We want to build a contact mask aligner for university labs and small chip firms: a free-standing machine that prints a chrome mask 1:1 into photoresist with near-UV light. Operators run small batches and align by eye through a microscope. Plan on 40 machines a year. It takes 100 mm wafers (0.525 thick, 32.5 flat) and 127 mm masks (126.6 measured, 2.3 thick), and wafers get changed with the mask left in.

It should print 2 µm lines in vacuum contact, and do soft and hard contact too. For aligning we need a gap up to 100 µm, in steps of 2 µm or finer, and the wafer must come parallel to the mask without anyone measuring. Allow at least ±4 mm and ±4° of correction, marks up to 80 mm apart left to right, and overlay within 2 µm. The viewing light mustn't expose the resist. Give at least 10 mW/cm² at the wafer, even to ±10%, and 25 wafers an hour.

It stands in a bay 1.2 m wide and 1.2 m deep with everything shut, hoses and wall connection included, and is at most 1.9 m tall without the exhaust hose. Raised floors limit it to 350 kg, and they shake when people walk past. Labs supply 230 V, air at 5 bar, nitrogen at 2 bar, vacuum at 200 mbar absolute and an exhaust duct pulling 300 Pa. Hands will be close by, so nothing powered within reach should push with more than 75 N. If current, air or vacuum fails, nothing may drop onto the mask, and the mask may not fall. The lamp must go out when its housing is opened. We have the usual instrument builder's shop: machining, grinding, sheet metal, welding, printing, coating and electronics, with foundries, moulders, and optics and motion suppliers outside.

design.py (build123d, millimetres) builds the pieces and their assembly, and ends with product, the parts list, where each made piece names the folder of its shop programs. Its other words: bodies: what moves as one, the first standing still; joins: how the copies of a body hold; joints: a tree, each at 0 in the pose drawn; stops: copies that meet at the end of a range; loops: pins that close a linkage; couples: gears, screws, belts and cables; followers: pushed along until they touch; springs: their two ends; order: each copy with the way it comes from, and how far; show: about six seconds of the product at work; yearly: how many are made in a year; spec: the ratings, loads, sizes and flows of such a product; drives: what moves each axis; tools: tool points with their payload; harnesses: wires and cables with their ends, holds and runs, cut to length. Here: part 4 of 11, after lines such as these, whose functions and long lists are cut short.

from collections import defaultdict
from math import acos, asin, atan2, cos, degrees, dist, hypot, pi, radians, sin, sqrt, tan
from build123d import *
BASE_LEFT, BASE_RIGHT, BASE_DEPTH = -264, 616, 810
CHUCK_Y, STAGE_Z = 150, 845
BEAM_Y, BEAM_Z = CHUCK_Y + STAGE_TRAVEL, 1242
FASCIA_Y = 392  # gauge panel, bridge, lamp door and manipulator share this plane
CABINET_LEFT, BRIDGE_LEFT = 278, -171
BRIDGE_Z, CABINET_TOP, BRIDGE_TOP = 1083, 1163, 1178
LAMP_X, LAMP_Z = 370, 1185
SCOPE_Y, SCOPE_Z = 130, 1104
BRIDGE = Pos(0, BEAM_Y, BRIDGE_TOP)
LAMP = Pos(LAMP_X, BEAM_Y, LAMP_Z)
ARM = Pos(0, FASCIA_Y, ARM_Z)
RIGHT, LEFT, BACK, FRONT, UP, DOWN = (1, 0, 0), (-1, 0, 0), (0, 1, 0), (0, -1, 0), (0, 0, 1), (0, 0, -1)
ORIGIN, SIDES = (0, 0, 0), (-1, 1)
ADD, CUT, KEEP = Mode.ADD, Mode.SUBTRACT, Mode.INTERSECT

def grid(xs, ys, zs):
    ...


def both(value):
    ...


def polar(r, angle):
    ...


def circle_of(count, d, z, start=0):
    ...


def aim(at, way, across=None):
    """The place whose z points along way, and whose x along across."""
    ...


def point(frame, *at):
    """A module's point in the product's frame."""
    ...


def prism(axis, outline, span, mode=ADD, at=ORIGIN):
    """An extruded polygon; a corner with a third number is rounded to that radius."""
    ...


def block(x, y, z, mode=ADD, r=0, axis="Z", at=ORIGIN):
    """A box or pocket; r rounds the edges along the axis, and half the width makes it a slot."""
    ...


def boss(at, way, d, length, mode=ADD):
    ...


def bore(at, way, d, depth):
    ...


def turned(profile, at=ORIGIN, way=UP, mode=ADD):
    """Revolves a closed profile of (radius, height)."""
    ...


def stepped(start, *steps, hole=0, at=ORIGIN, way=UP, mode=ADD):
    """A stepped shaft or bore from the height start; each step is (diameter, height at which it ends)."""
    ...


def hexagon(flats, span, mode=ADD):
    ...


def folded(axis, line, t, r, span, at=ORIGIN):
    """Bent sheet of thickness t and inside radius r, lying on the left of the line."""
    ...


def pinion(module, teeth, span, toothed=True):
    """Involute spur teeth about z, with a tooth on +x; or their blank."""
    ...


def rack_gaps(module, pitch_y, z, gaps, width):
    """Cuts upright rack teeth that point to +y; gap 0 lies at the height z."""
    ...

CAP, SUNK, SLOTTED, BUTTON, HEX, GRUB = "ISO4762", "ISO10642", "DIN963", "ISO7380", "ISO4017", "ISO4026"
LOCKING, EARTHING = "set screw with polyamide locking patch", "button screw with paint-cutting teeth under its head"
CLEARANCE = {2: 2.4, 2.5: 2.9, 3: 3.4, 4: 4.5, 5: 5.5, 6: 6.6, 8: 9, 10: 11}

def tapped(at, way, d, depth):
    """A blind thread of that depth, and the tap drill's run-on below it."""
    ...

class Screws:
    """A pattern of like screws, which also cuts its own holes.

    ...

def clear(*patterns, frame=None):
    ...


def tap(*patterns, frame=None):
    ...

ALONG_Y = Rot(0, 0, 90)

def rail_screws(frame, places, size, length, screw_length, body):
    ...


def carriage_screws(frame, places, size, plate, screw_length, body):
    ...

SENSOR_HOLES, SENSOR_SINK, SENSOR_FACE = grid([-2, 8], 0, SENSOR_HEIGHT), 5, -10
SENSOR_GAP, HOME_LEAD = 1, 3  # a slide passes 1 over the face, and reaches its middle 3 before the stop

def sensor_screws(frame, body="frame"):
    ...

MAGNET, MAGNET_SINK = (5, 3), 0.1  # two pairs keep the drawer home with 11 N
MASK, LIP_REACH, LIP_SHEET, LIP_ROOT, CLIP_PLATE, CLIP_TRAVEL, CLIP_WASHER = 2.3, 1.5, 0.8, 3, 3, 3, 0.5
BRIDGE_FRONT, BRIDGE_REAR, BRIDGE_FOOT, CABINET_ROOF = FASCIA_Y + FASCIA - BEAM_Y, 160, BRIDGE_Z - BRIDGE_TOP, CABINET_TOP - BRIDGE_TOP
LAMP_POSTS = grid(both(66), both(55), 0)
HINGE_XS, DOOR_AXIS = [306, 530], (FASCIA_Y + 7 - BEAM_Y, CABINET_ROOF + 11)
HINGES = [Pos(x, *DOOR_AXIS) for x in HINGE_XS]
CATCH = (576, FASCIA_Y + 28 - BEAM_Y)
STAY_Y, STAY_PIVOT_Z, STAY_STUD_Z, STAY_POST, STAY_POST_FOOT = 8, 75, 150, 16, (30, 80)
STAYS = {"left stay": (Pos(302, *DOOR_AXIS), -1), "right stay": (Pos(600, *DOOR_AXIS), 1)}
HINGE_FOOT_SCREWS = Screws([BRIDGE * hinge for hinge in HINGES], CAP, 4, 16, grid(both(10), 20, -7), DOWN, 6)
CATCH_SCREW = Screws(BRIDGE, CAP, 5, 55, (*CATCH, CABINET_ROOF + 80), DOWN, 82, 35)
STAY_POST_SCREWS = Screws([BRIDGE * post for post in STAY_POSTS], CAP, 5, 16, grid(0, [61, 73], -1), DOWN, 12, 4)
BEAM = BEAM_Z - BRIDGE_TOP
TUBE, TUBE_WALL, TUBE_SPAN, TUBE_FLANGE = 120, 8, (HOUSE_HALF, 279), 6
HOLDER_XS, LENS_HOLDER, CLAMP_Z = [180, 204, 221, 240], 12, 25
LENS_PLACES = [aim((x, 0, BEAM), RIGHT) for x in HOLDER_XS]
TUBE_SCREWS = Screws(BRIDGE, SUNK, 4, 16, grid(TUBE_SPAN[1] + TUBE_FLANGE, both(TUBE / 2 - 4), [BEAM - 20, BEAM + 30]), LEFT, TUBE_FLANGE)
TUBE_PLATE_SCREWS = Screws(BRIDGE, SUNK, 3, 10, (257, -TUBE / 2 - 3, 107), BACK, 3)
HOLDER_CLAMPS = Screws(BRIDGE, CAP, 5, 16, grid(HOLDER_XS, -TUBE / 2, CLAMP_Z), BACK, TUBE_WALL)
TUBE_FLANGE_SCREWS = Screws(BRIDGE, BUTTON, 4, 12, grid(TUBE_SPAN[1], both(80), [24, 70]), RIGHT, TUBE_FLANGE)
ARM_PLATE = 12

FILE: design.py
def make_light_tube():
    with BuildPart() as tube:
        block(TUBE_SPAN, TUBE, TUBE, at=(0, 0, BEAM))
        block(TUBE_SPAN, TUBE - 2 * TUBE_WALL, TUBE - 2 * TUBE_WALL, CUT, at=(0, 0, BEAM))
        block((160, 266), (-TUBE / 2, TUBE_WALL - TUBE / 2), 5.5, CUT, r=2.75, axis="Y", at=(0, 0, CLAMP_Z))
        bore([(x, -TUBE / 2, z) for x, _, z in TUBE_PLATE_SCREWS.places], BACK, 3, TUBE_WALL)  # M3
        tap(TUBE_SCREWS)
    return tube.part


def make_tube_plate():
    with BuildPart() as plate:
        block(TUBE_SPAN, (-TUBE / 2 - 3, -TUBE / 2), (11, 115))
        block((154, 271), (-TUBE / 2 - 3, -TUBE / 2), 12, CUT, r=6, axis="Y", at=(0, 0, CLAMP_Z))
        clear(TUBE_PLATE_SCREWS)
    return plate.part


SCALE_TICKS = [(3 + 5 * k, 3 if k % 2 else 5) for k in range(21)]


def make_lens_scale():
    with BuildPart() as scale:
        block((0, 106), (0, 13), (0, 1))
        for x, length in SCALE_TICKS:
            block(0.4, (0, length), (0.7, 1), CUT, at=(x, 0, 0))
    return scale.part


def make_tube_flange():
    with BuildPart() as flange:
        block((TUBE_SPAN[1], TUBE_SPAN[1] + TUBE_FLANGE), 180, (3, 127))
        bore((TUBE_SPAN[1], 0, BEAM), RIGHT, 24, TUBE_FLANGE)
        clear(TUBE_SCREWS, TUBE_FLANGE_SCREWS)
    return flange.part


def make_lens_holder(lens, places):
    inside = TUBE / 2 - TUBE_WALL
    with BuildPart() as holder:
        block((-inside, inside - 0.4), 2 * inside - 0.4, LENS_HOLDER, r=3)
        stepped(-LENS_HOLDER / 2, (lens - 1.5, -3), (lens + 0.1, LENS_HOLDER / 2), at=places, mode=CUT)
        tap(HOLDER_CLAMPS, frame=BRIDGE * LENS_PLACES[0])
    return holder.part


# ---------------------------------------------------------------- lamp door

DOOR_SPAN, DOOR_HEIGHT, DOOR_SHEET, DOOR_RETURN, DOOR_SWING = (286, BASE_RIGHT), (-12, 344), 2, 22, 115
DOOR_FACE = FASCIA_Y - BEAM_Y
DOOR_SCREWS = Screws([BRIDGE * hinge for hinge in HINGES], BUTTON, 3, 10, grid(both(10), -7, 6), BACK, DOOR_SHEET, body="lamp door")
STAY_WIDTH, STAY_SHEET, STAY_PIN, STAY_PAD, STAY_WASHER = 16, 2, 7, (14, 3.75), 1.2
STAY_REACH = dist(polar(hypot(STAY_Y, STAY_STUD_Z), degrees(atan2(STAY_STUD_Z, STAY_Y)) + DOOR_SWING), (STAY_Y, STAY_PIVOT_Z))
STAY_STUDS = [BRIDGE * post * aim((side * (STAY_POST / 2 + 6), STAY_Y, STAY_STUD_Z), (-side, 0, 0), UP) for post, side in STAYS.values()]
STAY_PIVOTS = [BRIDGE * post * aim((side * STAY_POST / 2, STAY_Y, STAY_PIVOT_Z), (side, 0, 0)) for post, side in STAYS.values()]
STAY_STACK = 2 * STAY_PAD[1] + STAY_SHEET
STAY_SCREWS = Screws(STAY_STUDS, EARTHING, 4, 8, (0, 0, -DOOR_SHEET), UP, DOOR_SHEET, body="lamp door")

def make_lamp_door():
    (left, right), (bottom, top), bend = DOOR_SPAN, DOOR_HEIGHT, 4
    rear, inset = DOOR_FACE + DOOR_RETURN, bend + DOOR_SHEET
    with BuildPart() as door:
        prism("Y", [(left, bottom + 30), (left, bottom, 12), (right, bottom, 12), (right, bottom + 30)], (DOOR_FACE, DOOR_FACE + DOOR_SHEET))
        block((left + inset, right - inset), (DOOR_FACE, DOOR_FACE + DOOR_SHEET), (bottom + 30, bottom + 32))
        folded("Z", [(left, rear), (left, DOOR_FACE), (right, DOOR_FACE), (right, rear)], DOOR_SHEET, bend, (bottom + 32, top - inset))
        folded("X", [(rear, top), (DOOR_FACE, top), (DOOR_FACE, top - 20)], DOOR_SHEET, bend, (left + inset, right - inset))
        clear(DOOR_SCREWS, STAY_SCREWS, frame=BRIDGE)
    return door.part


def make_door_stay():  # the end of its slot stops the door
    shut = STAY_STUD_Z - STAY_PIVOT_Z
    with BuildPart() as stay:
        block((-STAY_WIDTH / 2, STAY_REACH + STAY_WIDTH / 2), STAY_WIDTH, (0, STAY_SHEET), r=STAY_WIDTH / 2)
        bore(ORIGIN, UP, STAY_PIN + 0.2, STAY_SHEET)
        block((shut - STAY_PIN, STAY_REACH + STAY_PIN / 2), STAY_PIN + 0.2, (0, STAY_SHEET), CUT, r=STAY_PIN)
    return stay.part


def make_stay_post():
    (front, rear), roof, top = STAY_POST_FOOT, CABINET_ROOF - DOOR_AXIS[1], STAY_PIVOT_Z + 8
    with BuildPart() as post:
        prism("X", [(front, roof), (rear, roof), (rear, -1), (52, -1, 3), (52, 35, 10), (18, top, 6), (0, top, 6), (0, top - 16, 6), (front, 25, 10)], STAY_POST)
        bore((-STAY_POST / 2, STAY_Y, STAY_PIVOT_Z), RIGHT, 5, STAY_POST)  # M5
        clear(STAY_POST_SCREWS)
    return post.part


def make_stay_stud():
    head = STAY_STACK + STAY_WASHER
    with BuildPart() as stud:
        stepped(0, (STAY_PIN, head), (STAY_PAD[0], head + 2))
        tap(STAY_SCREWS)
    return stud.part


def make_stay_pivot():
    with BuildPart() as screw:
        stepped(-7, (5, 0), (STAY_PIN, 2.5), (11, 5.2))
        block(11, 1.2, (3.9, 5.2), CUT)
    return screw.part


def make_hinge_leaf():
    with BuildPart() as leaf:
        prism("X", [(-5, -5, 2), (5, -5, 2), (5, 12), (-5, 12)], 27.8)
        bore((-14, 0, 0), RIGHT, 4.1, 28)
        tap(DOOR_SCREWS)
    return leaf.part


def make_hinge_foot():
    with BuildPart() as foot:
        prism("X", [(0, 4.5), (0, -0.5), (12, -0.5, 2), (12, -11), (27, -11), (27, 4.5)], 36)
        boss((-18, 0, 0), RIGHT, 9, 36)
        block(28, (-5, 27), (-7, 5), CUT)
        bore((-18, 0, 0), RIGHT, 4, 36)
        clear(HINGE_FOOT_SCREWS)
    return foot.part


CATCH_FACE = aim((CATCH[0], DOOR_FACE + DOOR_SHEET, CABINET_ROOF + 70), BACK)
DOOR_CATCHES = [CATCH_FACE * Pos(*at) for at in grid(both(3.5), both(3.5), 0)]
# The door holds a microswitch shut; its z points at the door
SWITCH_BODY, SWITCH_REACH, SWITCH_TRAVEL = (28, 10, 16), 3, (-0.5, 1.5)
DOOR_SWITCH = BRIDGE * aim((CATCH[0] - 8 - SWITCH_BODY[1] / 2, DOOR_FACE + DOOR_SHEET + SWITCH_REACH, CABINET_ROOF + 64), FRONT, UP)
DOOR_SWITCH_SCREWS = Screws(DOOR_SWITCH, CAP, 3, 16, [(11 * side, SWITCH_BODY[1] / 2, -8 - 5 * side) for side in SIDES], FRONT, SWITCH_BODY[1])


def make_catch_post():
    with BuildPart() as post:
        prism("X", [(8, 0), (8, 80), (-24, 80), (-24, 46), (-8, 46, 6), (-8, 0)], 16, at=(*CATCH, CABINET_ROOF))
        bore([tuple(seat.position) for seat in DOOR_CATCHES], BACK, MAGNET[0] + 0.1, 4)
        clear(CATCH_SCREW)
        tap(DOOR_SWITCH_SCREWS, frame=BRIDGE)
    return post.part


def make_door_switch():
    length, width, height = SWITCH_BODY
    with BuildPart() as switch:
        block(length, width, (-height, 0), r=2, axis="Y")
        stepped(SWITCH_TRAVEL[0] - 6, (5.1, SWITCH_TRAVEL[1] - 4), (3.1, 0), mode=CUT)
        clear(DOOR_SWITCH_SCREWS)
    return switch.part


def make_switch_plunger():
    with BuildPart() as plunger:
        stepped(-6, (5, -4), (3, SWITCH_REACH))
        fillet(plunger.edges().group_by(Axis.Z)[-1], 1)
    return plunger.part


# ---------------------------------------------------------------- lamp house

LAMP_HALF, LAMP_WALL, LAMP_FRONT, LAMP_REAR, LAMP_HEIGHT, LAMP_FLOOR = 85, 6, -90, 95, 331, 9
LAMP_INSIDE, LAMP_BACK = LAMP_HALF - LAMP_WALL, LAMP_REAR - LAMP_WALL
LAMP_SHELF, RING_SPAN, FIN_TOP = (110, 119), (154, 166), 357
LAMP_BEAM, ARC_Z, ARC_TO_VERTEX = BEAM_Z - LAMP_Z, 201, 25
CORNER_ROD = (-68, -79)
FORK_SPAN, FORK_Z, CARRIER_Z, LAMP_PLAY = (-60, -44), (237, 268), (247, 258), 2
FORK_Y, FORK_SCREW_Z = sum(FORK_SPAN) / 2, 243
LAMP_KNOB_AXIS, LAMP_KNOB = LAMP * aim((0, FORK_Y, FORK_SCREW_Z), LEFT), (LAMP_HALF + 0.05, LAMP_HALF + 18)
FORK_BOLT = (-56, FORK_SPAN[1], 257)
# Two knobs on the back centre and focus the burning lamp: a screw moves the carrier, an eccentric pin lifts the socket
CARRIER_LUG, FOCUS_ROD, FOCUS_THROW, FOCUS_PIN, PIN_SPAN, ROD_GROOVE = (19, 38), 10, 2.5, 3, (15.3, 18.3), 28
# A coated steel sleeve slides in the carrier and takes that pin. The tips of three set screws centre the PTFE socket in it, and leave it
# room to grow for a rise of 170 K
SOCKET, SOCKET_TOP, SOCKET_SLEEVE, SOCKET_SLEEVE_SPAN = 29.9, 301, (36, 30.5), (CARRIER_Z[0] - LAMP_PLAY, CARRIER_Z[1] + 1)
SOCKET_PINS = [Rot(0, 0, angle) * aim((SOCKET_SLEEVE[0] / 2 - 0.3, 0, CARRIER_Z[0] + 2), LEFT) for angle in (30, 150, 270)]
SOCKET_SCREWS = Screws([LAMP * pin for pin in SOCKET_PINS], LOCKING, 3, 5, ORIGIN, UP, 0, body="lamp")
CENTRING_AXIS, ROD_AXIS = aim((-38, 0, 262), BACK), aim((0, 0, 255), BACK)
REAR_KNOBS = [axis * Pos(0, 0, LAMP_REAR + gap - LAMP_HALF) * Rot(0, 0, -90) for axis, gap in ((CENTRING_AXIS, 0.5), (ROD_AXIS, LAMP_PLAY + 0.5))]
ROD_PIN, ROD_GRIP = ROD_AXIS * Pos(FOCUS_THROW, 0, PIN_SPAN[0]), aim((0, ROD_GROOVE, ROD_AXIS.position.Z + FOCUS_ROD / 2 + 0.15), DOWN)
CLIP_GROOVES, CENTRING_THREAD = [FORK_SPAN[0] - 0.8, FORK_SPAN[1]], (CARRIER_LUG[1] - 12, CARRIER_LUG[1] + 3)
TERMINALS = [(22, -26, CARRIER_Z[1]), (42, -4, CARRIER_Z[1])]
COLD_GLASS, BRACKET_Y, KEEPER_Y, KEEPER_HOLE = 3, 73, 77, (59, 94)
COLD_SEAT = LAMP_BEAM - COLD_GLASS * sqrt(2)
COLD_MIRROR = Pos(0, 0, COLD_SEAT) * Rot(0, -45, 0)
MIRROR_BRACKETS = [Pos(0, y, 0) for y in both(BRACKET_Y)]
BRACKET_FOOT_XS, WALL_SCREW_YS = [-22, 56], [-30, 70]
BRACKET_FEET = [Pos(x, y, LAMP_FLOOR) * Rot(0, 0, 180 * (y > 0)) for x in BRACKET_FOOT_XS for y in both(BRACKET_Y + 3)]
SHUTTER_MODULE, SHUTTER_TEETH, SHUTTER_GAPS, SHUTTER_STROKE, RACK_LINE = 0.8, 26, range(-5, 5), 5, -75
SHUTTER_RADIUS = SHUTTER_MODULE * SHUTTER_TEETH / 2
SHUTTER_PIVOT = (CORNER_ROD[0], RACK_LINE + SHUTTER_RADIUS, 82)
SHUTTER_PORT = (0, 6.5, 18)
SHUTTER = LAMP * aim(SHUTTER_PIVOT, RIGHT)
IGNITER_X, IGNITER_Y, IGNITER_Z, SHIELD_XS = (126, 215), (-110, 68), (102, 345), (97, 104)
SHIELD_POSTS = grid(LAMP_HALF, [-60, 30], [183, 283])
LEAD_WAY, LEAD_WELL = (LAMP_INSIDE, -40, 137), 55
FINS, FIN_ROOT, SINK_BASE = 23, 3, 6
FIN_PITCH = (2 * LAMP_HALF - FIN_ROOT) / (FINS - 1)
FLOOR_VENT, SINK_VENTS = (35, 83), grid([FIN_PITCH * (k + 0.5) for k in range(-5, 5)], [15 * k for k in range(-3, 4)], LAMP_HEIGHT)
FLOOR_HOLES = grid([46 + 6 * k for k in range(4)], [6 * k for k in range(-7, 8)], 0)  # air inlets in the cold mirror's shadow
BAFFLE_GAP, BAFFLE_SHEET = 6, 2
BAFFLE_POSTS = grid(both(6 * FIN_PITCH), both(55), LAMP_HEIGHT - BAFFLE_GAP)
RACK_WIDTH, RACK_BACK, RACK_SPAN = 5.6, 3, (57, 98)
BOND_POSTS, BOND_POST = [(-69, -38, 277), (-22, 28, FORK_Z[1])], 15

LAMP_FLOOR_SCREWS = [Screws(LAMP, SUNK, 3, 16, grid(side * LAMP_HALF, WALL_SCREW_YS, LAMP_FLOOR / 2), (-side, 0, 0), LAMP_WALL) for side in SIDES]
LAMP_WALL_SCREWS = [Screws(LAMP, SUNK, 3, 16, grid(side * LAMP_HALF, WALL_SCREW_YS, [sum(LAMP_SHELF) / 2, LAMP_HEIGHT - 5]) + grid(side * LAMP_HALF, LAMP_BACK + 3, [50, 280]), (-side, 0, 0), LAMP_WALL) for side in SIDES]
ROD_SCREW = Screws(LAMP * Pos(*CORNER_ROD, LAMP_SHELF[1]), LOCKING, 3, 5, (0, -7.5, 5.5), BACK, 2)
LAMP_PANEL_SCREWS = Screws(LAMP, BUTTON, 3, 10, grid(both(LAMP_INSIDE + 3), LAMP_FRONT - 3, [14, 100, 215, 312]) + grid(0, LAMP_FRONT - 3, [LAMP_FLOOR / 2, sum(LAMP_SHELF) / 2]), BACK, 3)
HEAT_SINK_SCREWS = Screws(LAMP, CAP, 3, 12, grid(both(LAMP_INSIDE - 5), [-10, 50], LAMP_HEIGHT - 10), UP, 10, 2)
LAMP_POST_SCREWS = Screws(LAMP, SUNK, 5, 20, [(x, y, LAMP_FLOOR) for x, y, _ in LAMP_POSTS], DOWN, LAMP_FLOOR)
RING_SCREWS = Screws(LAMP, SUNK, 4, 16, grid(both(35), LAMP_REAR, sum(RING_SPAN) / 2), FRONT, LAMP_WALL)
# Three clamps stand on their heels in slots of the ring; a wave washer lays each toe on the glass with 4 N
CLAMP_SPAN, CLAMP_WIDTH, CLAMP_HEEL = (-6.5, 5), 8, 1
REFLECTOR_CLAMPS = [Rot(0, 0, angle) * Pos(76, 0, RING_SPAN[1] - CLAMP_HEEL) for angle in (90, 210, 330)]
LAMP_BRACKET_SCREWS = Screws(LAMP, SUNK, 4, 16, grid(-LAMP_HALF, -28, [231, 271]), RIGHT, LAMP_WALL)
FORK_CLAMP = Screws(LAMP, CAP, 4, 30, (-9, FORK_Y, FORK_Z[1]), DOWN, 25, body="lamp fork")
SOCKET_GUIDE = Screws(LAMP, LOCKING, 3, 5, (-22, 0, sum(CARRIER_Z) / 2), RIGHT, 0, 0.8, body="lamp carrier")
TERMINAL_SCREWS = Screws(LAMP, SUNK, 4, 16, [(x, y, CARRIER_Z[0]) for x, y, _ in TERMINALS], UP, 11, body="lamp carrier")
FOOT_SIDE_SCREWS = Screws([LAMP * foot for foot in BRACKET_FEET], CAP, 3, 6, (0, -1.5, 12), BACK, 1.5)
FOOT_DOWN_SCREWS = Screws([LAMP * foot for foot in BRACKET_FEET], CAP, 3, 6, (0, -8.5, 1.5), DOWN, 1.5)
MIRROR_CLIP_SCREWS = Screws([LAMP * bracket * COLD_MIRROR for bracket in MIRROR_BRACKETS], CAP, 3, 12, (-28, 0, 6), DOWN, 6)
KEEPER_SCREWS = [Screws(LAMP, CAP, 3, 6, (KEEPER_HOLE[0], side * (KEEPER_Y + 1), KEEPER_HOLE[1]), (0, -side, 0), 2) for side in SIDES]
HEAT_TRAP_SCREWS = Screws(LAMP, SUNK, 4, 16, grid(12, both(40), 0), UP, LAMP_FLOOR)
BLADE_SCREWS = Screws(SHUTTER, CAP, 2, 6, grid(0, both(6.3), 4), DOWN, 1, body="shutter")
SHUTTER_STUD_SCREW = Screws(SHUTTER, CAP, 3, 6, (0, 0, 4.1), DOWN, 0)
SHIELD_SCREWS = Screws(LAMP, BUTTON, 4, 25, [(SHIELD_XS[1] + 1, y, z) for _, y, z in SHIELD_POSTS], LEFT, SHIELD_XS[1] + 1 - LAMP_HALF)
THERMOSTAT = LAMP * aim((40, LAMP_REAR, 290), BACK)
THERMOSTAT_SCREWS = Screws(THERMOSTAT, CAP, 3, 6, grid(both(12), 0, 1), DOWN, 1)
IGNITER_SCREWS = Screws(LAMP, CAP, 5, 55, grid(LAMP_INSIDE, [-62, -18], [126, 148]), RIGHT, IGNITER_X[0] - LAMP_INSIDE)
BAFFLE_SCREWS = Screws(LAMP, CAP, 3, 12, [(x, y, z - BAFFLE_SHEET) for x, y, z in BAFFLE_POSTS], UP, BAFFLE_GAP + BAFFLE_SHEET)
RACK_GUIDE_SCREWS = Screws(LAMP, SUNK, 3, 10, grid(-LAMP_HALF, CORNER_ROD[1] - 3, [56.5, 93]), RIGHT, LAMP_WALL)
BOND_SCREWS = [Screws(LAMP, CAP, 3, 6, (x, y, z + BOND_POST + 1), DOWN, 1, body=body) for (x, y, z), body in zip(BOND_POSTS, ("frame", "lamp carrier"))]


def make_lamp_post():
    with BuildPart() as post:
        hexagon(10, (CABINET_TOP - LAMP_Z, 0))
        boss((0, 0, CABINET_TOP - LAMP_Z), DOWN, 5, 10)
        bore(ORIGIN, DOWN, 5, 13)
    return post.part


def make_lamp_floor():
    with BuildPart() as floor:
        block(2 * LAMP_INSIDE, (LAMP_FRONT, LAMP_BACK), (0, LAMP_FLOOR))
        bore((*CORNER_ROD, 0), UP, 6, LAMP_FLOOR)  # M6
        block(24, (-6, 10), (0, LAMP_FLOOR), CUT, r=3, at=(*FLOOR_VENT, 0))
        bore(FLOOR_HOLES, UP, 4, LAMP_FLOOR)
        clear(LAMP_POST_SCREWS, HEAT_TRAP_SCREWS)
        bore(grid([-75, -65], LAMP_FRONT, LAMP_FLOOR / 2), BACK, 3.2, 4)
        tap(*LAMP_FLOOR_SCREWS, FOOT_DOWN_SCREWS, LAMP_PANEL_SCREWS, frame=LAMP)
    return floor.part


def make_lamp_shelf():
    with BuildPart() as shelf:
        block(2 * LAMP_INSIDE, (LAMP_FRONT, LAMP_BACK), LAMP_SHELF)
        bore((0, 0, LAMP_SHELF[0]), UP, 112, LAMP_FLOOR)
        bore((*CORNER_ROD, LAMP_SHELF[0]), UP, 5, LAMP_FLOOR)  # M5
        tap(*LAMP_WALL_SCREWS, LAMP_PANEL_SCREWS)
    return shelf.part


def make_left_lamp_wall():
    with BuildPart() as wall:
        block((-LAMP_HALF, -LAMP_INSIDE), (LAMP_FRONT, LAMP_REAR), (0, LAMP_HEIGHT))
        stepped(0, (25.1, 4), (22, LAMP_WALL), at=(-LAMP_HALF, 0, LAMP_BEAM), way=RIGHT, mode=CUT)
        bore((-LAMP_HALF, *SHUTTER_PIVOT[1:]), RIGHT, 4, LAMP_WALL)  # M4
        bore((-LAMP_HALF, FORK_Y, FORK_SCREW_Z), RIGHT, 6.1, LAMP_WALL)
        clear(LAMP_FLOOR_SCREWS[0], LAMP_WALL_SCREWS[0], LAMP_BRACKET_SCREWS, RACK_GUIDE_SCREWS)
        tap(LAMP_PANEL_SCREWS, TUBE_FLANGE_SCREWS, frame=LAMP)
    return wall.part


def make_right_lamp_wall():
    with BuildPart() as wall:
        block((LAMP_INSIDE, LAMP_HALF), (LAMP_FRONT, LAMP_REAR), (0, LAMP_HEIGHT))
        bore(LEAD_WAY, RIGHT, 26, LAMP_WALL)
        clear(LAMP_FLOOR_SCREWS[1], LAMP_WALL_SCREWS[1], IGNITER_SCREWS)
        tap(LAMP_PANEL_SCREWS, SHIELD_SCREWS)
        bore(LINER_SCREWS.places, RIGHT, 3, BAFFLE_SHEET + LAMP_WALL)  # M3
    return wall.part


def make_lamp_back():
    with BuildPart() as wall:
        block(2 * LAMP_INSIDE, (LAMP_BACK, LAMP_REAR), (0, LAMP_HEIGHT))
        bore(NITROGEN_WAY, FRONT, 10.2, LAMP_WALL)
        bore(SHUTTER_WAY, FRONT, 11, LAMP_WALL)
        bore([tuple(axis.position) for axis in (CENTRING_AXIS, ROD_AXIS)], BACK, FOCUS_ROD + 0.5, LAMP_REAR)
        clear(RING_SCREWS)
        tap(*LAMP_WALL_SCREWS, frame=LAMP)
        with THERMOSTAT_SCREWS.seen_from(LAMP):
            bore(ORIGIN, DOWN, 3, 2 * LAMP_WALL)  # M3
    return wall.part


def make_lamp_panel():
    with BuildPart() as panel:
        block(2 * LAMP_HALF, (LAMP_FRONT - 3, LAMP_FRONT), (0, LAMP_HEIGHT))
        clear(LAMP_PANEL_SCREWS)
    return panel.part


def make_corner_bar():
    with BuildPart() as bar:
        block(10, (LAMP_FRONT + 5, LAMP_BACK), (LAMP_HEIGHT - 10, LAMP_HEIGHT))
        bore(grid(-5, WALL_SCREW_YS, LAMP_HEIGHT - 5), RIGHT, 3, 10)  # M3
        clear(HEAT_SINK_SCREWS, frame=LAMP * Pos(LAMP_INSIDE - 5, 0, 0))
        block(10, (LAMP_FRONT, CORNER_ROD[1] + 4), (0, LAMP_HEIGHT), CUT)
    return bar.part


def make_finned_plate(width, span, base, top, fins):
    pitch = (width - FIN_ROOT) / (fins - 1)
    with BuildPart() as plate:
        block(width, span, base)
        prism("Y", [(-FIN_ROOT / 2, base[1]), (FIN_ROOT / 2, base[1]), (0.6, top), (-0.6, top)], span, at=grid([(FIN_ROOT - width) / 2 + pitch * k for k in range(fins)], 0, 0))
    return plate.part


def make_heat_sink():
    with BuildPart() as sink:
        add(make_finned_plate(2 * LAMP_HALF, (LAMP_FRONT, LAMP_REAR), (LAMP_HEIGHT, LAMP_HEIGHT + SINK_BASE), FIN_TOP, FINS))
        bore(SINK_VENTS, UP, 4, SINK_BASE)
        bore((*CORNER_ROD, LAMP_HEIGHT), UP, 5.5, FIN_TOP - LAMP_HEIGHT)
        tap(HEAT_SINK_SCREWS, BAFFLE_SCREWS)
    return sink.part


def make_light_baffle():  # keeps the arc's light from the vents
    half, front, rear = LAMP_INSIDE - 10.5, LAMP_FRONT + 1, LAMP_BACK - 8
    (rod_x, rod_y), top = CORNER_ROD, LAMP_HEIGHT - BAFFLE_GAP
    with BuildPart() as baffle:
        prism("Z", [(rod_x + 4, front), (half, front), (half, rear), (-half, rear), (-half, rod_y + 4), (rod_x + 4, rod_y + 4, 3)], (top - BAFFLE_SHEET, top))
        clear(BAFFLE_SCREWS)
    return baffle.part


def make_heat_trap():  # takes the heat that passes the cold mirror
    with BuildPart() as trap:
        add(make_finned_plate(58, 130, (LAMP_FLOOR, LAMP_FLOOR + 12), 30, 8))
        tap(HEAT_TRAP_SCREWS, frame=LAMP * Pos(12, 0, 0))
    return trap.part


def make_corner_rod():
    with BuildPart() as rod:
        boss((0, 0, LAMP_SHELF[0] + 1), UP, 5, 236)
    return rod.part


def make_rod_block():
    with BuildPart() as nut:
        block(11, 11, (0, 11))
        bore(ORIGIN, UP, 5, 11)
        bore(ROD_SCREW.places, BACK, 3, 7.5)  # M3
    return nut.part


def make_reflector_ring():
    with BuildPart() as ring:
        boss((0, 0, RING_SPAN[0]), UP, 164, 12)
        block(100, (0, LAMP_BACK), RING_SPAN)
        block(2 * LAMP_INSIDE - 2, (-77.5, LAMP_BACK), RING_SPAN, KEEP)
        stepped(RING_SPAN[0], (138, RING_SPAN[1] - 3), (146.4, RING_SPAN[1]), mode=CUT)
        block((-10, 10), CLAMP_WIDTH + 0.4, (0, CLAMP_HEEL), CUT, r=2, at=REFLECTOR_CLAMPS)
        tapped([tuple(clamp.position) for clamp in REFLECTOR_CLAMPS], DOWN, 3, 6)
        tap(RING_SCREWS)
    return ring.part


def make_reflector_clamp():
    toe, heel = CLAMP_SPAN
    with BuildPart() as clamp:
        prism("Y", [(toe, CLAMP_HEEL), (heel - 2, CLAMP_HEEL), (heel - 2, 0), (heel, 0), (heel, CLIP_PLATE), (toe, CLIP_PLATE)], CLAMP_WIDTH)
        bore(ORIGIN, UP, 4.3, CLIP_PLATE)
    return clamp.part


def make_reflector():
    """An ellipsoid with the arc in one focus and, by way of the cold mirror, the fly's eye in the other."""
    focus = (ARC_Z - LAMP_BEAM + LAMP_HALF - 2) / 2
    major = focus + ARC_TO_VERTEX
    minor = sqrt(major**2 - focus**2)
    with BuildPart() as reflector:
        with BuildSketch(Plane.XZ):
            with Locations((0, ARC_Z - focus)):
                Ellipse(minor + 2.5, major + 2.5)
            with Locations((0, RING_SPAN[1] - 1.5)):
                Rectangle(146, 3)
            with Locations((0, ARC_Z - focus)):
                Ellipse(minor, major, mode=CUT)
            with Locations((0, RING_SPAN[1] - 3)):
                Rectangle(80, 59, align=Align.MIN, mode=KEEP)
        revolve(axis=Axis.Z)
    return reflector.part


def make_lamp_bulb():
    with BuildPart() as bulb:
        Sphere(10)
        boss((0, 0, -41), UP, 7, 70)
    return bulb.part


def make_lamp_cap():
    with BuildPart() as cap:
        stepped(0, (10, 22), (4, 31))
    return cap.part


# The 30 kV pulse reaches the lamp by a plug 23 deep in the socket, over 40 through the air from all that is earthed;
# baffle and wall liner of mica shield the terminal posts
ADAPTER_Z, ADAPTER, ADAPTER_FLATS, POST_TOP, STRAP, LUG = ARC_Z + 51, 26, 4, CARRIER_Z[1] + 35, 1, 1
LINER_SPAN = ((-74, 62), (240, LAMP_HEIGHT - 10.5))
LINER_SCREWS = Screws(LAMP, CAP, 3, 6, grid(LAMP_INSIDE - BAFFLE_SHEET, [-68, 56], 305), RIGHT, BAFFLE_SHEET)
NOZZLE, NOZZLE_STUD = aim((26, 0, 238.5), RIGHT), 10
NITROGEN_WAY, SHUTTER_WAY = (58, LAMP_REAR, 215), (CORNER_ROD[0], LAMP_REAR, SHUTTER_PORT[2])
ANODE = LAMP * aim((0, 0, ARC_Z - 63), DOWN)
POST_SCREWS = Screws(LAMP, EARTHING, 4, 8, [(x, y, POST_TOP + STRAP + LUG) for x, y, _ in TERMINALS], DOWN, STRAP + LUG, body="lamp carrier")


def make_anode_nut():
    with BuildPart() as nut:
        stepped(0, (7, 3), (12, 7), hole=4)  # M4
    return nut.part


def make_lamp_adapter():
    top = ADAPTER_Z + ADAPTER
    with BuildPart() as adapter:
        stepped(ADAPTER_Z, (12, top - ADAPTER_FLATS), (9, top))  # M12
        block((3.5, 6), 12, (top - ADAPTER_FLATS + 0.5, top), CUT, at=[Rot(0, 0, 0), Rot(0, 0, 180)])  # flats for a box spanner
        tapped((0, 0, ADAPTER_Z), UP, 4, 10.5)
        bore((0, 0, top), DOWN, 4, 11)  # for a 4 mm plug
    return adapter.part


def make_lamp_socket():
    with BuildPart() as socket:
        stepped(233, (52, SOCKET_SLEEVE_SPAN[0]), (SOCKET, SOCKET_TOP), hole=12)
        stepped(233, (40, 234), (30, 242), (16, ADAPTER_Z), mode=CUT)
        stepped(ADAPTER_Z + ADAPTER - ADAPTER_FLATS, (13, SOCKET_TOP), mode=CUT)
        bore(tuple(NOZZLE.position), LEFT, 5, NOZZLE_STUD + 3)  # M5; nitrogen cools the lamp's cap
        with Locations(*SOCKET_PINS):
            bore(ORIGIN, UP, 3, 5.5)
        bore((0, -SOCKET / 2, 274), BACK, 14, 3)  # the window is blind, to keep the wall round the terminal whole
    return socket.part


GUIDE_SLOT, PIN_SLOT = (3.2, 3 + 2 * LAMP_PLAY), (2 * FOCUS_THROW + FOCUS_PIN + 1, FOCUS_PIN + 0.04)  # width and height


def make_socket_sleeve():
    (outside, inside), (bottom, top) = SOCKET_SLEEVE, SOCKET_SLEEVE_SPAN
    with BuildPart() as sleeve:
        stepped(bottom, (outside - 0.1, top), hole=inside)
        block((-outside, 0), *GUIDE_SLOT, CUT, r=1.5, axis="X", at=(0, 0, sum(CARRIER_Z) / 2))
        block(PIN_SLOT[0], (0, outside), PIN_SLOT[1], CUT, r=1.5, axis="Y", at=tuple(ROD_AXIS.position))
        with Locations(*SOCKET_PINS):
            bore((0, 0, -1), UP, 3, 6)  # M3
    return sleeve.part


def make_wall_liner():
    with BuildPart() as liner:
        block((LAMP_INSIDE - BAFFLE_SHEET, LAMP_INSIDE), *LINER_SPAN, r=3, axis="X")
        clear(LINER_SCREWS)
    return liner.part


def make_lamp_carrier():
    (front, rear), left = CARRIER_LUG, CENTRING_AXIS.position.X - 7
    with BuildPart() as carrier:
        prism("Z", [(-22, -60, 2), (10, -60, 4), (53, -10, 8), (53, 10, 8), (20, rear, 4), (left, rear), (left, front), (-22, front, 4)], CARRIER_Z)
        block((left, 12), CARRIER_LUG, (CARRIER_Z[1], FORK_Z[1]))
        block((-15.95, -2.05), (-60, -40), (CARRIER_Z[0] - 1.9, CARRIER_Z[0]))
        bore((0, 0, CARRIER_Z[0]), UP, SOCKET_SLEEVE[0], 11)
        block(4.2, 4 + 2 * LAMP_PLAY, FORK_Z, CUT, r=2, at=(-9, FORK_Y, 0))
        clear(TERMINAL_SCREWS)
        tapped(BOND_POSTS[1], DOWN, 3, 6)
        bore((-22, 0, sum(CARRIER_Z) / 2), RIGHT, 3, 10)  # M3
        bore(tuple(CENTRING_AXIS.position), BACK, 6, rear)  # M6 x 0.5
        bore(tuple(ROD_AXIS.position), BACK, FOCUS_ROD, rear)
        bore((0, ROD_GROOVE, FORK_Z[1]), DOWN, 5, 13)  # M5
    return carrier.part


def make_centring_spindle():
    grooves, end = [step for z in CLIP_GROOVES for step in ((4.97, z), (4, z + 0.8))], REAR_KNOBS[0].position.Y + LAMP_KNOB[1] - 4.5
    with BuildPart() as spindle:
        stepped(FORK_SPAN[0] - 3, *grooves, (4.97, CENTRING_THREAD[0]), (6, CENTRING_THREAD[1]), (5, CENTRING_THREAD[1] + 1.5), (5.97, end))  # M6 x 0.5
    return spindle.part


def make_focus_rod(pinned=True):  # a plunger in its groove holds it in place and where it is set
    d, (tip, face) = FOCUS_ROD - 0.04, PIN_SPAN
    with BuildPart() as rod:
        stepped(face if pinned else tip, (d, ROD_GROOVE - 1), (d - 2, ROD_GROOVE + 1), (d, CARRIER_LUG[1]), (5.97, REAR_KNOBS[1].position.Y + LAMP_KNOB[1] - 4.5))
        boss((FOCUS_THROW, 0, tip), UP, FOCUS_PIN, face - tip)
    return rod.part


def make_terminal_post():
    with BuildPart() as post:
        boss(ORIGIN, UP, 14, 24)
        block(11, 11, (24, 35))
        bore(ORIGIN, UP, 4, 7)
        bore((0, 0, 35), DOWN, 4, 8)
    return post.part


def make_bond_post(length):
    with BuildPart() as post:
        hexagon(5.5, (0, length))
        boss(ORIGIN, DOWN, 3, 5)
        tapped((0, 0, length), DOWN, 3, 7)
    return post.part


def make_post_strap():
    (x0, y0, _), (x1, y1, _) = TERMINALS
    with BuildPart() as strap:
        with BuildSketch(Plane.XY.offset(POST_TOP)):
            SlotCenterPoint(((x0 + x1) / 2, (y0 + y1) / 2), (x1, y1), 10)
        extrude(amount=STRAP)
        clear(POST_SCREWS)
    return strap.part


def make_lead_bush():
    with BuildPart() as bush:
        stepped(-8, (30, 0), (26.08, LAMP_WALL), (25.5, IGNITER_X[0] - LAMP_INSIDE), hole=20)
    return bush.part


def make_thermostat():
    with BuildPart() as switch:
        block(31, 8, (0, 1), r=4)
        boss(ORIGIN, UP, 16, 11)
        clear(THERMOSTAT_SCREWS)
    return switch.part


def make_lamp_fork():
    with BuildPart() as fork:
        block((-68, 4), FORK_SPAN, FORK_Z)
        block((-36, 12), FORK_SPAN, (CARRIER_Z[0], CARRIER_Z[1] + 0.04), CUT, r=5.52, axis="Y")
        bore(tuple(CENTRING_AXIS.position), FRONT, 5, -FORK_SPAN[0])
        block((-16, -2), FORK_SPAN, (CARRIER_Z[0] - 4, CARRIER_Z[0] + 3), CUT, r=2, axis="Y")
        block(6 + 2 * LAMP_PLAY, (-16, 0), 6.1, CUT, r=3, axis="Y", at=FORK_BOLT)
        bore((-68, FORK_Y, FORK_SCREW_Z), RIGHT, 5, 22)  # M5 x 0.5
        clear(FORK_CLAMP)
        tap(FORK_CLAMP)
    return fork.part


def make_lamp_bracket():
    with BuildPart() as bracket:
        block((-LAMP_INSIDE, -45), (FORK_SPAN[0], -20), (225, 277))
        block((-LAMP_INSIDE, -45), FORK_SPAN, (FORK_Z[0] - 0.03, FORK_Z[1] + 0.03), CUT)
        tapped(FORK_BOLT, BACK, 5, 10)
        tapped(BOND_POSTS[0], DOWN, 3, 6)
        tap(LAMP_BRACKET_SCREWS)
    return bracket.part


def make_fork_bolt():
    with BuildPart() as bolt:
        stepped(-8, (5, 0), (6, 16.05), (10, 20))
        hexagon(3, (17.5, 20), CUT)
    return bolt.part


LAMP_KNOB_SCREW = Screws(LAMP_KNOB_AXIS, GRUB, 4, 10, (13, 0, LAMP_HALF + 8), LEFT, 0, body="lamp knob")
REAR_KNOB_SCREWS = [Screws(LAMP * knob, GRUB, 4, 10, LAMP_KNOB_SCREW.places, LEFT, 0, body=body) for knob, body in zip(REAR_KNOBS, ("centring knob", "arc focus knob"))]


def make_lamp_spindle():
    with BuildPart() as spindle:
        stepped(52, (5, LAMP_INSIDE - 3), (10, LAMP_INSIDE - 0.05), (6, LAMP_KNOB[1] - 4))
    return spindle.part


def make_mirror_bracket():
    def seat(x):
        return x, COLD_SEAT + x

    with BuildPart() as bracket:
        prism("Y", [(-42, LAMP_FLOOR), (66, LAMP_FLOOR), (66, COLD_SEAT + 55), (51, COLD_SEAT + 55), (49, COLD_SEAT + 53), seat(51), seat(45), (54, 89, 3), (54, 31, 3), (3, 31, 3), seat(-9), seat(-42)], 6)
        block((-5, 0), 6, (-2.5, 8), CUT, r=2.5, axis="Y", at=COLD_MIRROR * Pos(51 * sqrt(2), 0, 0))  # frees the glass's edge
        tap(MIRROR_CLIP_SCREWS, frame=LAMP * MIRROR_BRACKETS[0])
        bore([*grid(BRACKET_FOOT_XS, -3, LAMP_FLOOR + 12), (KEEPER_HOLE[0], -3, KEEPER_HOLE[1])], BACK, 3, 6)  # M3
    return bracket.part


def make_mirror_keeper():
    with BuildPart() as keeper:
        prism("Y", [(53, 108), (66, 108), (66, 86), (55, 80), (55, 31), (-2, 31), (-12, 43), (-3, 52), (7, 39, 2), (48, 39, 2), (48, 94), (44, 99)], 2)
        clear(KEEPER_SCREWS[1], frame=LAMP * Pos(0, KEEPER_Y, 0))
    return keeper.part


def make_mirror_clip():
    with BuildPart() as clip:
        block((-33, -16), 8, (0, 6))
        block((-23, -16), 8, (0, COLD_GLASS), CUT)
        clear(MIRROR_CLIP_SCREWS)
    return clip.part


def make_bracket_foot():
    with BuildPart() as foot:
        folded("X", [(-13, 0), (0, 0), (0, 17)], 1.5, 1.5, 10)
        clear(FOOT_SIDE_SCREWS, FOOT_DOWN_SCREWS)
    return foot.part


def make_shutter_cylinder():
    with BuildPart() as barrel:
        stepped(1, (6, LAMP_FLOOR), (13, 50))
        stepped(28, (8, 34 + SHUTTER_STROKE), (3.05, 50), mode=CUT)
        bore(SHUTTER_PORT, FRONT, 3, 8)
        bore((0, 0, SHUTTER_PORT[2]), UP, 2, 10)
    return barrel.part


def make_shutter_piston():
    with BuildPart() as piston:
        stepped(28, (7.95, 34), (3, 63))
    return piston.part


def make_shutter_rack(toothed=True):
    line = RACK_LINE - CORNER_ROD[1]
    with BuildPart() as rack:
        block(RACK_WIDTH, (-RACK_BACK, line + SHUTTER_MODULE), RACK_SPAN)
        if toothed:
            rack_gaps(SHUTTER_MODULE, line, SHUTTER_PIVOT[2], SHUTTER_GAPS, 6)
        tapped((0, 0, RACK_SPAN[0]), UP, 3, 7)
    return rack.part


def make_rack_guide():
    """Backs the rack against the pinion, and keeps it from turning on the piston rod."""
    (x, y), span, play = CORNER_ROD, (RACK_SPAN[0] - 4, RACK_SPAN[1] + SHUTTER_STROKE + 3), 0.05
    with BuildPart() as guide:
        block((-LAMP_INSIDE, x + 7), (y - 8, y + 2), span)
        block(RACK_WIDTH + 2 * play, (-RACK_BACK - play, 2), span, CUT, at=(x, y, 0))
        block((x - 6, x + 1), (y - 8, y + 2), (66, 87), CUT, r=2, axis="Y")
        block((-3, 2), (y - 8, y + 2), (59.5, 89), CUT, r=2, axis="Y", at=(-LAMP_INSIDE, 0, 0))  # clears the light tube's screw
        tap(RACK_GUIDE_SCREWS)
    return guide.part


def make_shutter_pinion(toothed=True):
    with BuildPart() as wheel:
        pinion(SHUTTER_MODULE, SHUTTER_TEETH, 6, toothed)
        bore((0, 0, -3), UP, 5, 6)
        tap(BLADE_SCREWS)
    return wheel.part


def make_shutter_blade():
    beam = (-SHUTTER_PIVOT[1], LAMP_BEAM - SHUTTER_PIVOT[2])
    with BuildPart() as blade:
        block((0, hypot(*beam)), 10, (3, 4), at=Rot(0, 0, degrees(atan2(beam[1], beam[0]))))
        boss((0, 0, 3), UP, 18, 1)
        boss((*beam, 3), UP, 30, 1)
        bore((0, 0, 3), UP, 5.1, 1)
        clear(BLADE_SCREWS)
    return blade.part


def make_shutter_stud():
    with BuildPart() as stud:
        stepped(-16.5, (4, -12), (2.9, -11), (9, -3.05), (4.96, 4.1))
        tap(SHUTTER_STUD_SCREW)
    return stud.part


def make_heat_shield(top):
    with BuildPart() as shield:
        block((0, 1), (-70, 40), (170, top), r=2, axis="X")
        bore([(0, y, z) for _, y, z in SHIELD_POSTS], RIGHT, CLEARANCE[4], 1)
    return shield.part


def make_lead_duct():
    with BuildPart() as duct:
        block((LAMP_HALF, IGNITER_X[0]), (-70, -10), (115, 168), r=2, axis="X")
        bore(LEAD_WAY, RIGHT, 26, 50)
        clear(IGNITER_SCREWS)
    return duct.part


IGNITER_GLAND = (190, 20, 90)


def make_igniter():
    (left, right), (front, back), (floor, top), joint = IGNITER_X, IGNITER_Y, IGNITER_Z, 142
    seam = [(joint, top), (joint, top - 17), (197, top - 20), (197, floor + 22), (joint, floor + 19), (joint, floor)]
    plate_x, plate_z, inset = (left + 13, right - 25), (140, 203), 3.5
    heads = [aim((185, front, 296), FRONT), aim((148, front, 219), FRONT), *[aim(at, LEFT) for at in grid(left, front + 14, [202, 311])]]
    with BuildPart() as igniter:
        block(IGNITER_X, IGNITER_Y, IGNITER_Z)
        fillet(igniter.edges(), 6)
        for face in ((front, front + 1), (back - 1, back)):
            prism("Y", seam + [(x + 0.8, z + (0.8 if z > 200 else -0.8)) for x, z in seam[::-1]], face, CUT)
        block((joint, joint + 0.8), (front, back), 2, CUT, at=grid(0, 0, [floor, top]))
        block(plate_x, (front - 0.5, front), plate_z)  # rating plate
        boss(grid([plate_x[0] + inset, plate_x[1] - inset], front, [plate_z[0] + inset, plate_z[1] - inset]), FRONT, 3.5, 1.2)  # its rivets
        bore(grid(left + 9, front, [154, 196]), BACK, 3, 2)
        with Locations(*heads):  # cross-head screws
            Cone(3.5, 2.5, 2, align=(Align.CENTER, Align.CENTER, Align.MIN))
            with Locations(Pos(0, 0, 2), Pos(0, 0, 2) * Rot(0, 0, 90)):
                Box(3.6, 0.8, 2.4, mode=CUT)
        boss(IGNITER_GLAND, UP, 16, 12)
        bore(LEAD_WAY, RIGHT, 26, LEAD_WELL)
        tap(IGNITER_SCREWS)
    return igniter.part


# ---------------------------------------------------------------- cooling air and exhaust

# The hood's floor and its cheeks' skirts close it to the room, so it draws through the lamp house: in by the floor's holes and
PIPE, PIPE_WALL, PIPE_SOCKET, PIPE_LENGTHS, PIPE_TURN = 16, 1.5, 10, (190, 85), 60
INLET_HEIGHT, INLET_WIDTH, INLET_CHANNEL, INLET_MOUTH = LAMP_Z - CABINET_TOP, 30, 16, (118, 172)
INLET_PIPE = Pos(*INLET_MOUTH, -INLET_HEIGHT / 2) * Rot(0, 0, -PIPE_TURN) * aim((-PIPE_SOCKET, 0, 0), RIGHT)
INLET_ELBOW = INLET_PIPE * Pos(0, 0, PIPE_LENGTHS[0] + PIPE_SOCKET)
ELBOW_LEGS = [Rot(0, 180, 0), Rot(0, -PIPE_TURN, 0)]
INLET_STUB = INLET_ELBOW * ELBOW_LEGS[1] * Pos(0, 0, PIPE_SOCKET)
INLET_SCREWS = Screws(LAMP, SUNK, 3, 30, [(FLOOR_VENT[0], 68, 0), (85, 172, 0)], DOWN, INLET_HEIGHT + 2)

def make_inlet_block():
    """The roof closes the channel in its underside."""
    (x, y), (mouth_x, mouth_y), half = FLOOR_VENT, INLET_MOUTH, INLET_WIDTH / 2
    (across_x, across_y), (back_x, back_y) = polar(half, 90 - PIPE_TURN), polar(INLET_WIDTH, 180 - PIPE_TURN)
    near, far, front, lane = mouth_y - across_y, mouth_y + across_y + back_y, y - 21, mouth_y + 16
    head = [(mouth_x - across_x, near), (mouth_x + across_x, mouth_y + across_y), (mouth_x + across_x + back_x, far)]
    channel, r, way, seat = (-INLET_HEIGHT, -3), INLET_CHANNEL / 2, PIPE / 2 - PIPE_WALL, PIPE / 2 + 0.05
    with BuildPart() as duct:
        prism("Z", [(x - half, front), (x + half, front), (x + half, near, 8), *head, (x - half, far)], (-INLET_HEIGHT, 0))
        prism("Z", [(x - r, y - r, 6), (x + r, y - r, 6), (x + r, lane - r, 4), (mouth_x - 4, lane - r, 6), (mouth_x - 4, lane + r, 6), (x - r, lane + r, 6)], channel, CUT)
        bore((x, y, 0), DOWN, 2 * way, 3)
        with Locations(INLET_PIPE):
            turned([(0, -6 - 0.6 * way), (way, -6), (way, 0.6 * (way - seat)), (seat, 0), (seat, PIPE_SOCKET), (0, PIPE_SOCKET)], mode=CUT)
        clear(INLET_SCREWS)
    return duct.part


def make_inlet_elbow():
    outside = PIPE + 6
    with BuildPart() as elbow:
        with BuildLine():
            FilletPolyline(*[tuple(point(leg, 0, 0, reach)) for leg, reach in zip([ELBOW_LEGS[0], Pos(), ELBOW_LEGS[1]], (2 * PIPE_SOCKET, 0, 2 * PIPE_SOCKET))], radius=PIPE)
        with BuildSketch(Plane.XY.offset(-2 * PIPE_SOCKET)):
            Circle(outside / 2)
            Circle(PIPE / 2 - PIPE_WALL, mode=CUT)
        sweep()
        with Locations(*ELBOW_LEGS):
            bore((0, 0, PIPE_SOCKET), UP, PIPE + 0.1, PIPE_SOCKET + 1)
    return elbow.part


HOOD_SPAN, HOOD_SHEET, SPIGOT_Z, SPIGOT, SPIGOT_LENGTH = (-46, 212), 1.5, 459, 50, 145
HOOD, HOOD_HALF = LAMP * Pos(0, (LAMP_FRONT + LAMP_REAR) / 2, 0), (LAMP_REAR - LAMP_FRONT) / 2 + 0.3 + HOOD_SHEET
HOOD_LINE = [(HOOD_SPAN[1], IGNITER_Z[1]), (HOOD_SPAN[1], 453), (32, 507), (HOOD_SPAN[0], 507), (HOOD_SPAN[0], FIN_TOP)]
HOOD_FLOOR = [(LAMP_HALF + 1, LAMP_HEIGHT + 2), (IGNITER_X[0], IGNITER_Z[1])]  # from the heat sink up onto the igniter
SPIGOT_BORE, CUFF_SEAT, CUFF_START = SPIGOT - 2 * HOOD_SHEET, 49.5, 118
SPIGOT_AXIS = HOOD * aim((HOOD_SPAN[0], 0, SPIGOT_Z), LEFT)
HOSE, HOSE_BORE, HOSE_PITCH, HOSE_RIB, CUFF_END = 39, 32, 7, 0.8, 205
HOSE_START = HOOD * Pos(HOOD_SPAN[0] - CUFF_END, 0, SPIGOT_Z)
HOSE_WAY = [(-25, 0, 0), (-113, 20, -7), (-184, 50, -37), (-260, 90, -88), (-333, 128, -160), (-383, 152, -242), (-400, 172, -320), (-403, 232, -360),
            (-400, 288, -315), (-380, 298, -229), (-329, 298, -151), (-264, 296, -50), (-181, 294, 67), (-112, 298, 134), (-64, 326, 168), (-50, 370, 175)]
WALL_AXIS = HOSE_START * aim(HOSE_WAY[-1], BACK)


def make_hood():
    with BuildPart() as hood:
        folded("Y", HOOD_FLOOR + HOOD_LINE, HOOD_SHEET, 2, 2 * (HOOD_HALF - HOOD_SHEET))
        bore((HOOD_SPAN[0], 0, SPIGOT_Z), RIGHT, SPIGOT_BORE, HOOD_SHEET)
    return hood.part


def make_hood_cheek():
    skirt = [(HOOD_SPAN[0], HOOD_FLOOR[0][1]), *HOOD_FLOOR]  # over the fins' ends
    with BuildPart() as cheek:
        prism("Y", [(*corner, 2 + HOOD_SHEET) for corner in HOOD_LINE[:-1]] + skirt, HOOD_SHEET)
    return cheek.part


def make_hood_spigot():
    with BuildPart() as spigot:
        stepped(0, (SPIGOT, CUFF_START - 22), (CUFF_SEAT, SPIGOT_LENGTH), hole=SPIGOT_BORE)
    return spigot.part


def make_hose_cuff():
    with BuildPart() as cuff:
        stepped(CUFF_START, (57, 172), (36, CUFF_END), (HOSE_BORE - 0.1, CUFF_END + 20), hole=28)
        fillet(cuff.edges().filter_by(GeomType.CIRCLE).group_by(SortBy.RADIUS)[-1].sort_by(Axis.Z)[-1], 4)
        stepped(CUFF_START, (CUFF_SEAT - 0.1, SPIGOT_LENGTH), (SPIGOT_BORE, 166), mode=CUT)
    return cuff.part


def make_exhaust_hose():
    end = Vector(HOSE_WAY[-1])
    stretches = [Edge.make_line(ORIGIN, HOSE_WAY[0]), Edge.make_spline(HOSE_WAY, [LEFT, BACK], scale=False), Edge.make_line(end, end + (0, 22, 0))]
    stations = [Plane(ORIGIN, UP, LEFT)]
    for way in stretches:
        count = 2 * round(way.length / HOSE_PITCH)
        for k in range(1, count + 1):
            along, across = way % (k / count), stations[-1].x_dir
            stations.append(Plane(way @ (k / count), across - along * across.dot(along), along))
    ribs = [Wire.make_circle(HOSE / 2 - HOSE_RIB * (k % 2), station) for k, station in enumerate(stations)]
    lining = [Wire.make_circle(HOSE_BORE / 2, station) for station in stations[::2]]
    walls = [face for rings in (ribs, lining) for face in Shell.make_loft(rings, ruled=True).faces()]
    return Solid(Shell(walls + [Face(ribs[k], [lining[k]]) for k in (0, -1)]))


def make_wall_flange():
    with BuildPart() as flange:
        stepped(3, (HOSE_BORE - 0.1, 22), (118, 26), hole=28)
        bore(circle_of(4, 96, 22, 45), UP, CLEARANCE[6], 4)
    return flange.part


# ---------------------------------------------------------------- microscope manipulator

ARM_SPAN, ARM_DEPTH, ARM_HEIGHT, ARM_WALL, ARM_PLATE_FRONT = (BRIDGE_LEFT, CABINET_LEFT - 1), 350, 77, 10, 55
ARM_WALL_XS = [ARM_SPAN[0] + ARM_WALL / 2, ARM_SPAN[1] - ARM_WALL / 2]
ARM_INSIDE = ARM_HEIGHT - 2
DIMMER, BLANKS, BLANK_PLATE, LAMP_SOCKET = (131, 0, 44), grid([175, 217], 0, 44), (252, 0, 50), (251, 18, ARM_PLATE)

SCAN_X, SCAN_Y, SCAN_LEAD = (-45, 45), (CHUCK_Y - SCOPE_Y - 30, CHUCK_Y - SCOPE_Y + 30), 2
SADDLE_SPAN, CROSS_SPAN, SCAN_AXIS_Z, SCAN_RAIL = (25, 33), (46, 66), 53, 220
SADDLE_HALF, SADDLE_REAR, CROSS_HALF, TONGUE_SPAN, DROP_SPAN = 140, 200, 55, (1, 11), (14, 38)
SCAN_Y_RAILS = [Pos(x, 172.5, ARM_PLATE) * ALONG_Y for x in both(122)]
SCAN_Y_CARRIAGES = [rail * Pos(y, 0, 0) for rail in SCAN_Y_RAILS for y in (-80.5, -16.5)]
SCAN_X_RAILS = [Pos(0, y, SADDLE_SPAN[1]) for y in (62, 174)]
SCAN_X_CARRIAGES = [rail * Pos(x, 0, 0) for rail in SCAN_X_RAILS for x in both(38)]
SCAN_X_MOTOR, SCAN_Y_MOTOR = aim((SADDLE_HALF + 8, 120, SCAN_AXIS_Z), LEFT, DOWN), aim((-124, 300, SCAN_AXIS_Z), FRONT, UP)
SCAN_X_NUT, SCAN_Y_NUT = aim((CROSS_HALF, 120, SCAN_AXIS_Z), RIGHT), aim((-124, 200, SCAN_AXIS_Z), BACK)
SCAN_STOPS = [(20, 150, 2), (0, 90, SADDLE_SPAN[0])]
HANGER_SPAN = (120, 152)

SADDLE_SENSOR = ARM * aim((-60, SADDLE_REAR + SCAN_Y[1] - HOME_LEAD - SENSOR_FACE, ARM_PLATE), UP, BACK)
CROSS_SENSOR = ARM * aim((CROSS_HALF + SCAN_X[1] - HOME_LEAD - SENSOR_FACE, 140, SADDLE_SPAN[1]), UP)
SADDLE_SENSOR_SCREWS, CROSS_SENSOR_SCREWS = sensor_screws(SADDLE_SENSOR), sensor_screws(CROSS_SENSOR, "saddle")
SCAN_Y_RAIL_SCREWS = rail_screws(ARM, SCAN_Y_RAILS, 12, SCAN_RAIL, 10, "frame")
SCAN_Y_CARRIAGE_SCREWS = carriage_screws(ARM, SCAN_Y_CARRIAGES, 12, 8, 6, "saddle")
SCAN_X_RAIL_SCREWS = rail_screws(ARM, SCAN_X_RAILS, 12, SCAN_RAIL, 10, "saddle")
SCAN_X_CARRIAGE_SCREWS = carriage_screws(ARM, SCAN_X_CARRIAGES, 12, 20, 16, "cross slide")
SCAN_X_MOTOR_SCREWS = Screws(ARM * SCAN_X_MOTOR, CAP, 3, 12, grid(both(15.5), both(15.5), 8), DOWN, 8, body="saddle")
SCAN_Y_MOTOR_SCREWS = Screws(ARM * SCAN_Y_MOTOR, CAP, 3, 12, grid(both(15.5), both(15.5), 8), DOWN, 8)
SCAN_X_NUT_SCREWS = Screws(ARM * SCAN_X_NUT, CAP, 3, 10, grid(both(8), 0, 3.5), DOWN, 3.5, body="cross slide")
SCAN_Y_NUT_SCREWS = Screws(ARM * SCAN_Y_NUT, CAP, 3, 10, grid(both(8), 0, 3.5), DOWN, 3.5, body="saddle")
X_MOUNT_SCREWS = Screws(ARM, CAP, 4, 16, grid(SADDLE_HALF + 8, [92, 156], sum(SADDLE_SPAN) / 2), LEFT, 8, body="saddle")
Y_MOUNT_SCREWS = Screws(ARM, CAP, 4, 16, grid([-152, -96], 296, ARM_PLATE + 8), DOWN, 8)
NUT_BLOCK_SCREWS = Screws(ARM, SUNK, 4, 16, grid([-134, -114], 194, SADDLE_SPAN[0]), UP, 8, body="saddle")
TONGUE_SCREWS = Screws(ARM, CAP, 5, 55, grid([-35, 0, 35], sum(DROP_SPAN) / 2, CROSS_SPAN[1]), DOWN, CROSS_SPAN[1] - TONGUE_SPAN[1], 9, "cross slide")
HANGER_SCREWS = Screws(ARM, SUNK, 5, 20, grid(both(22), [SCOPE_Y - FASCIA_Y + y for y in (128, 144)], TONGUE_SPAN[1]), DOWN, 10, body="cross slide")
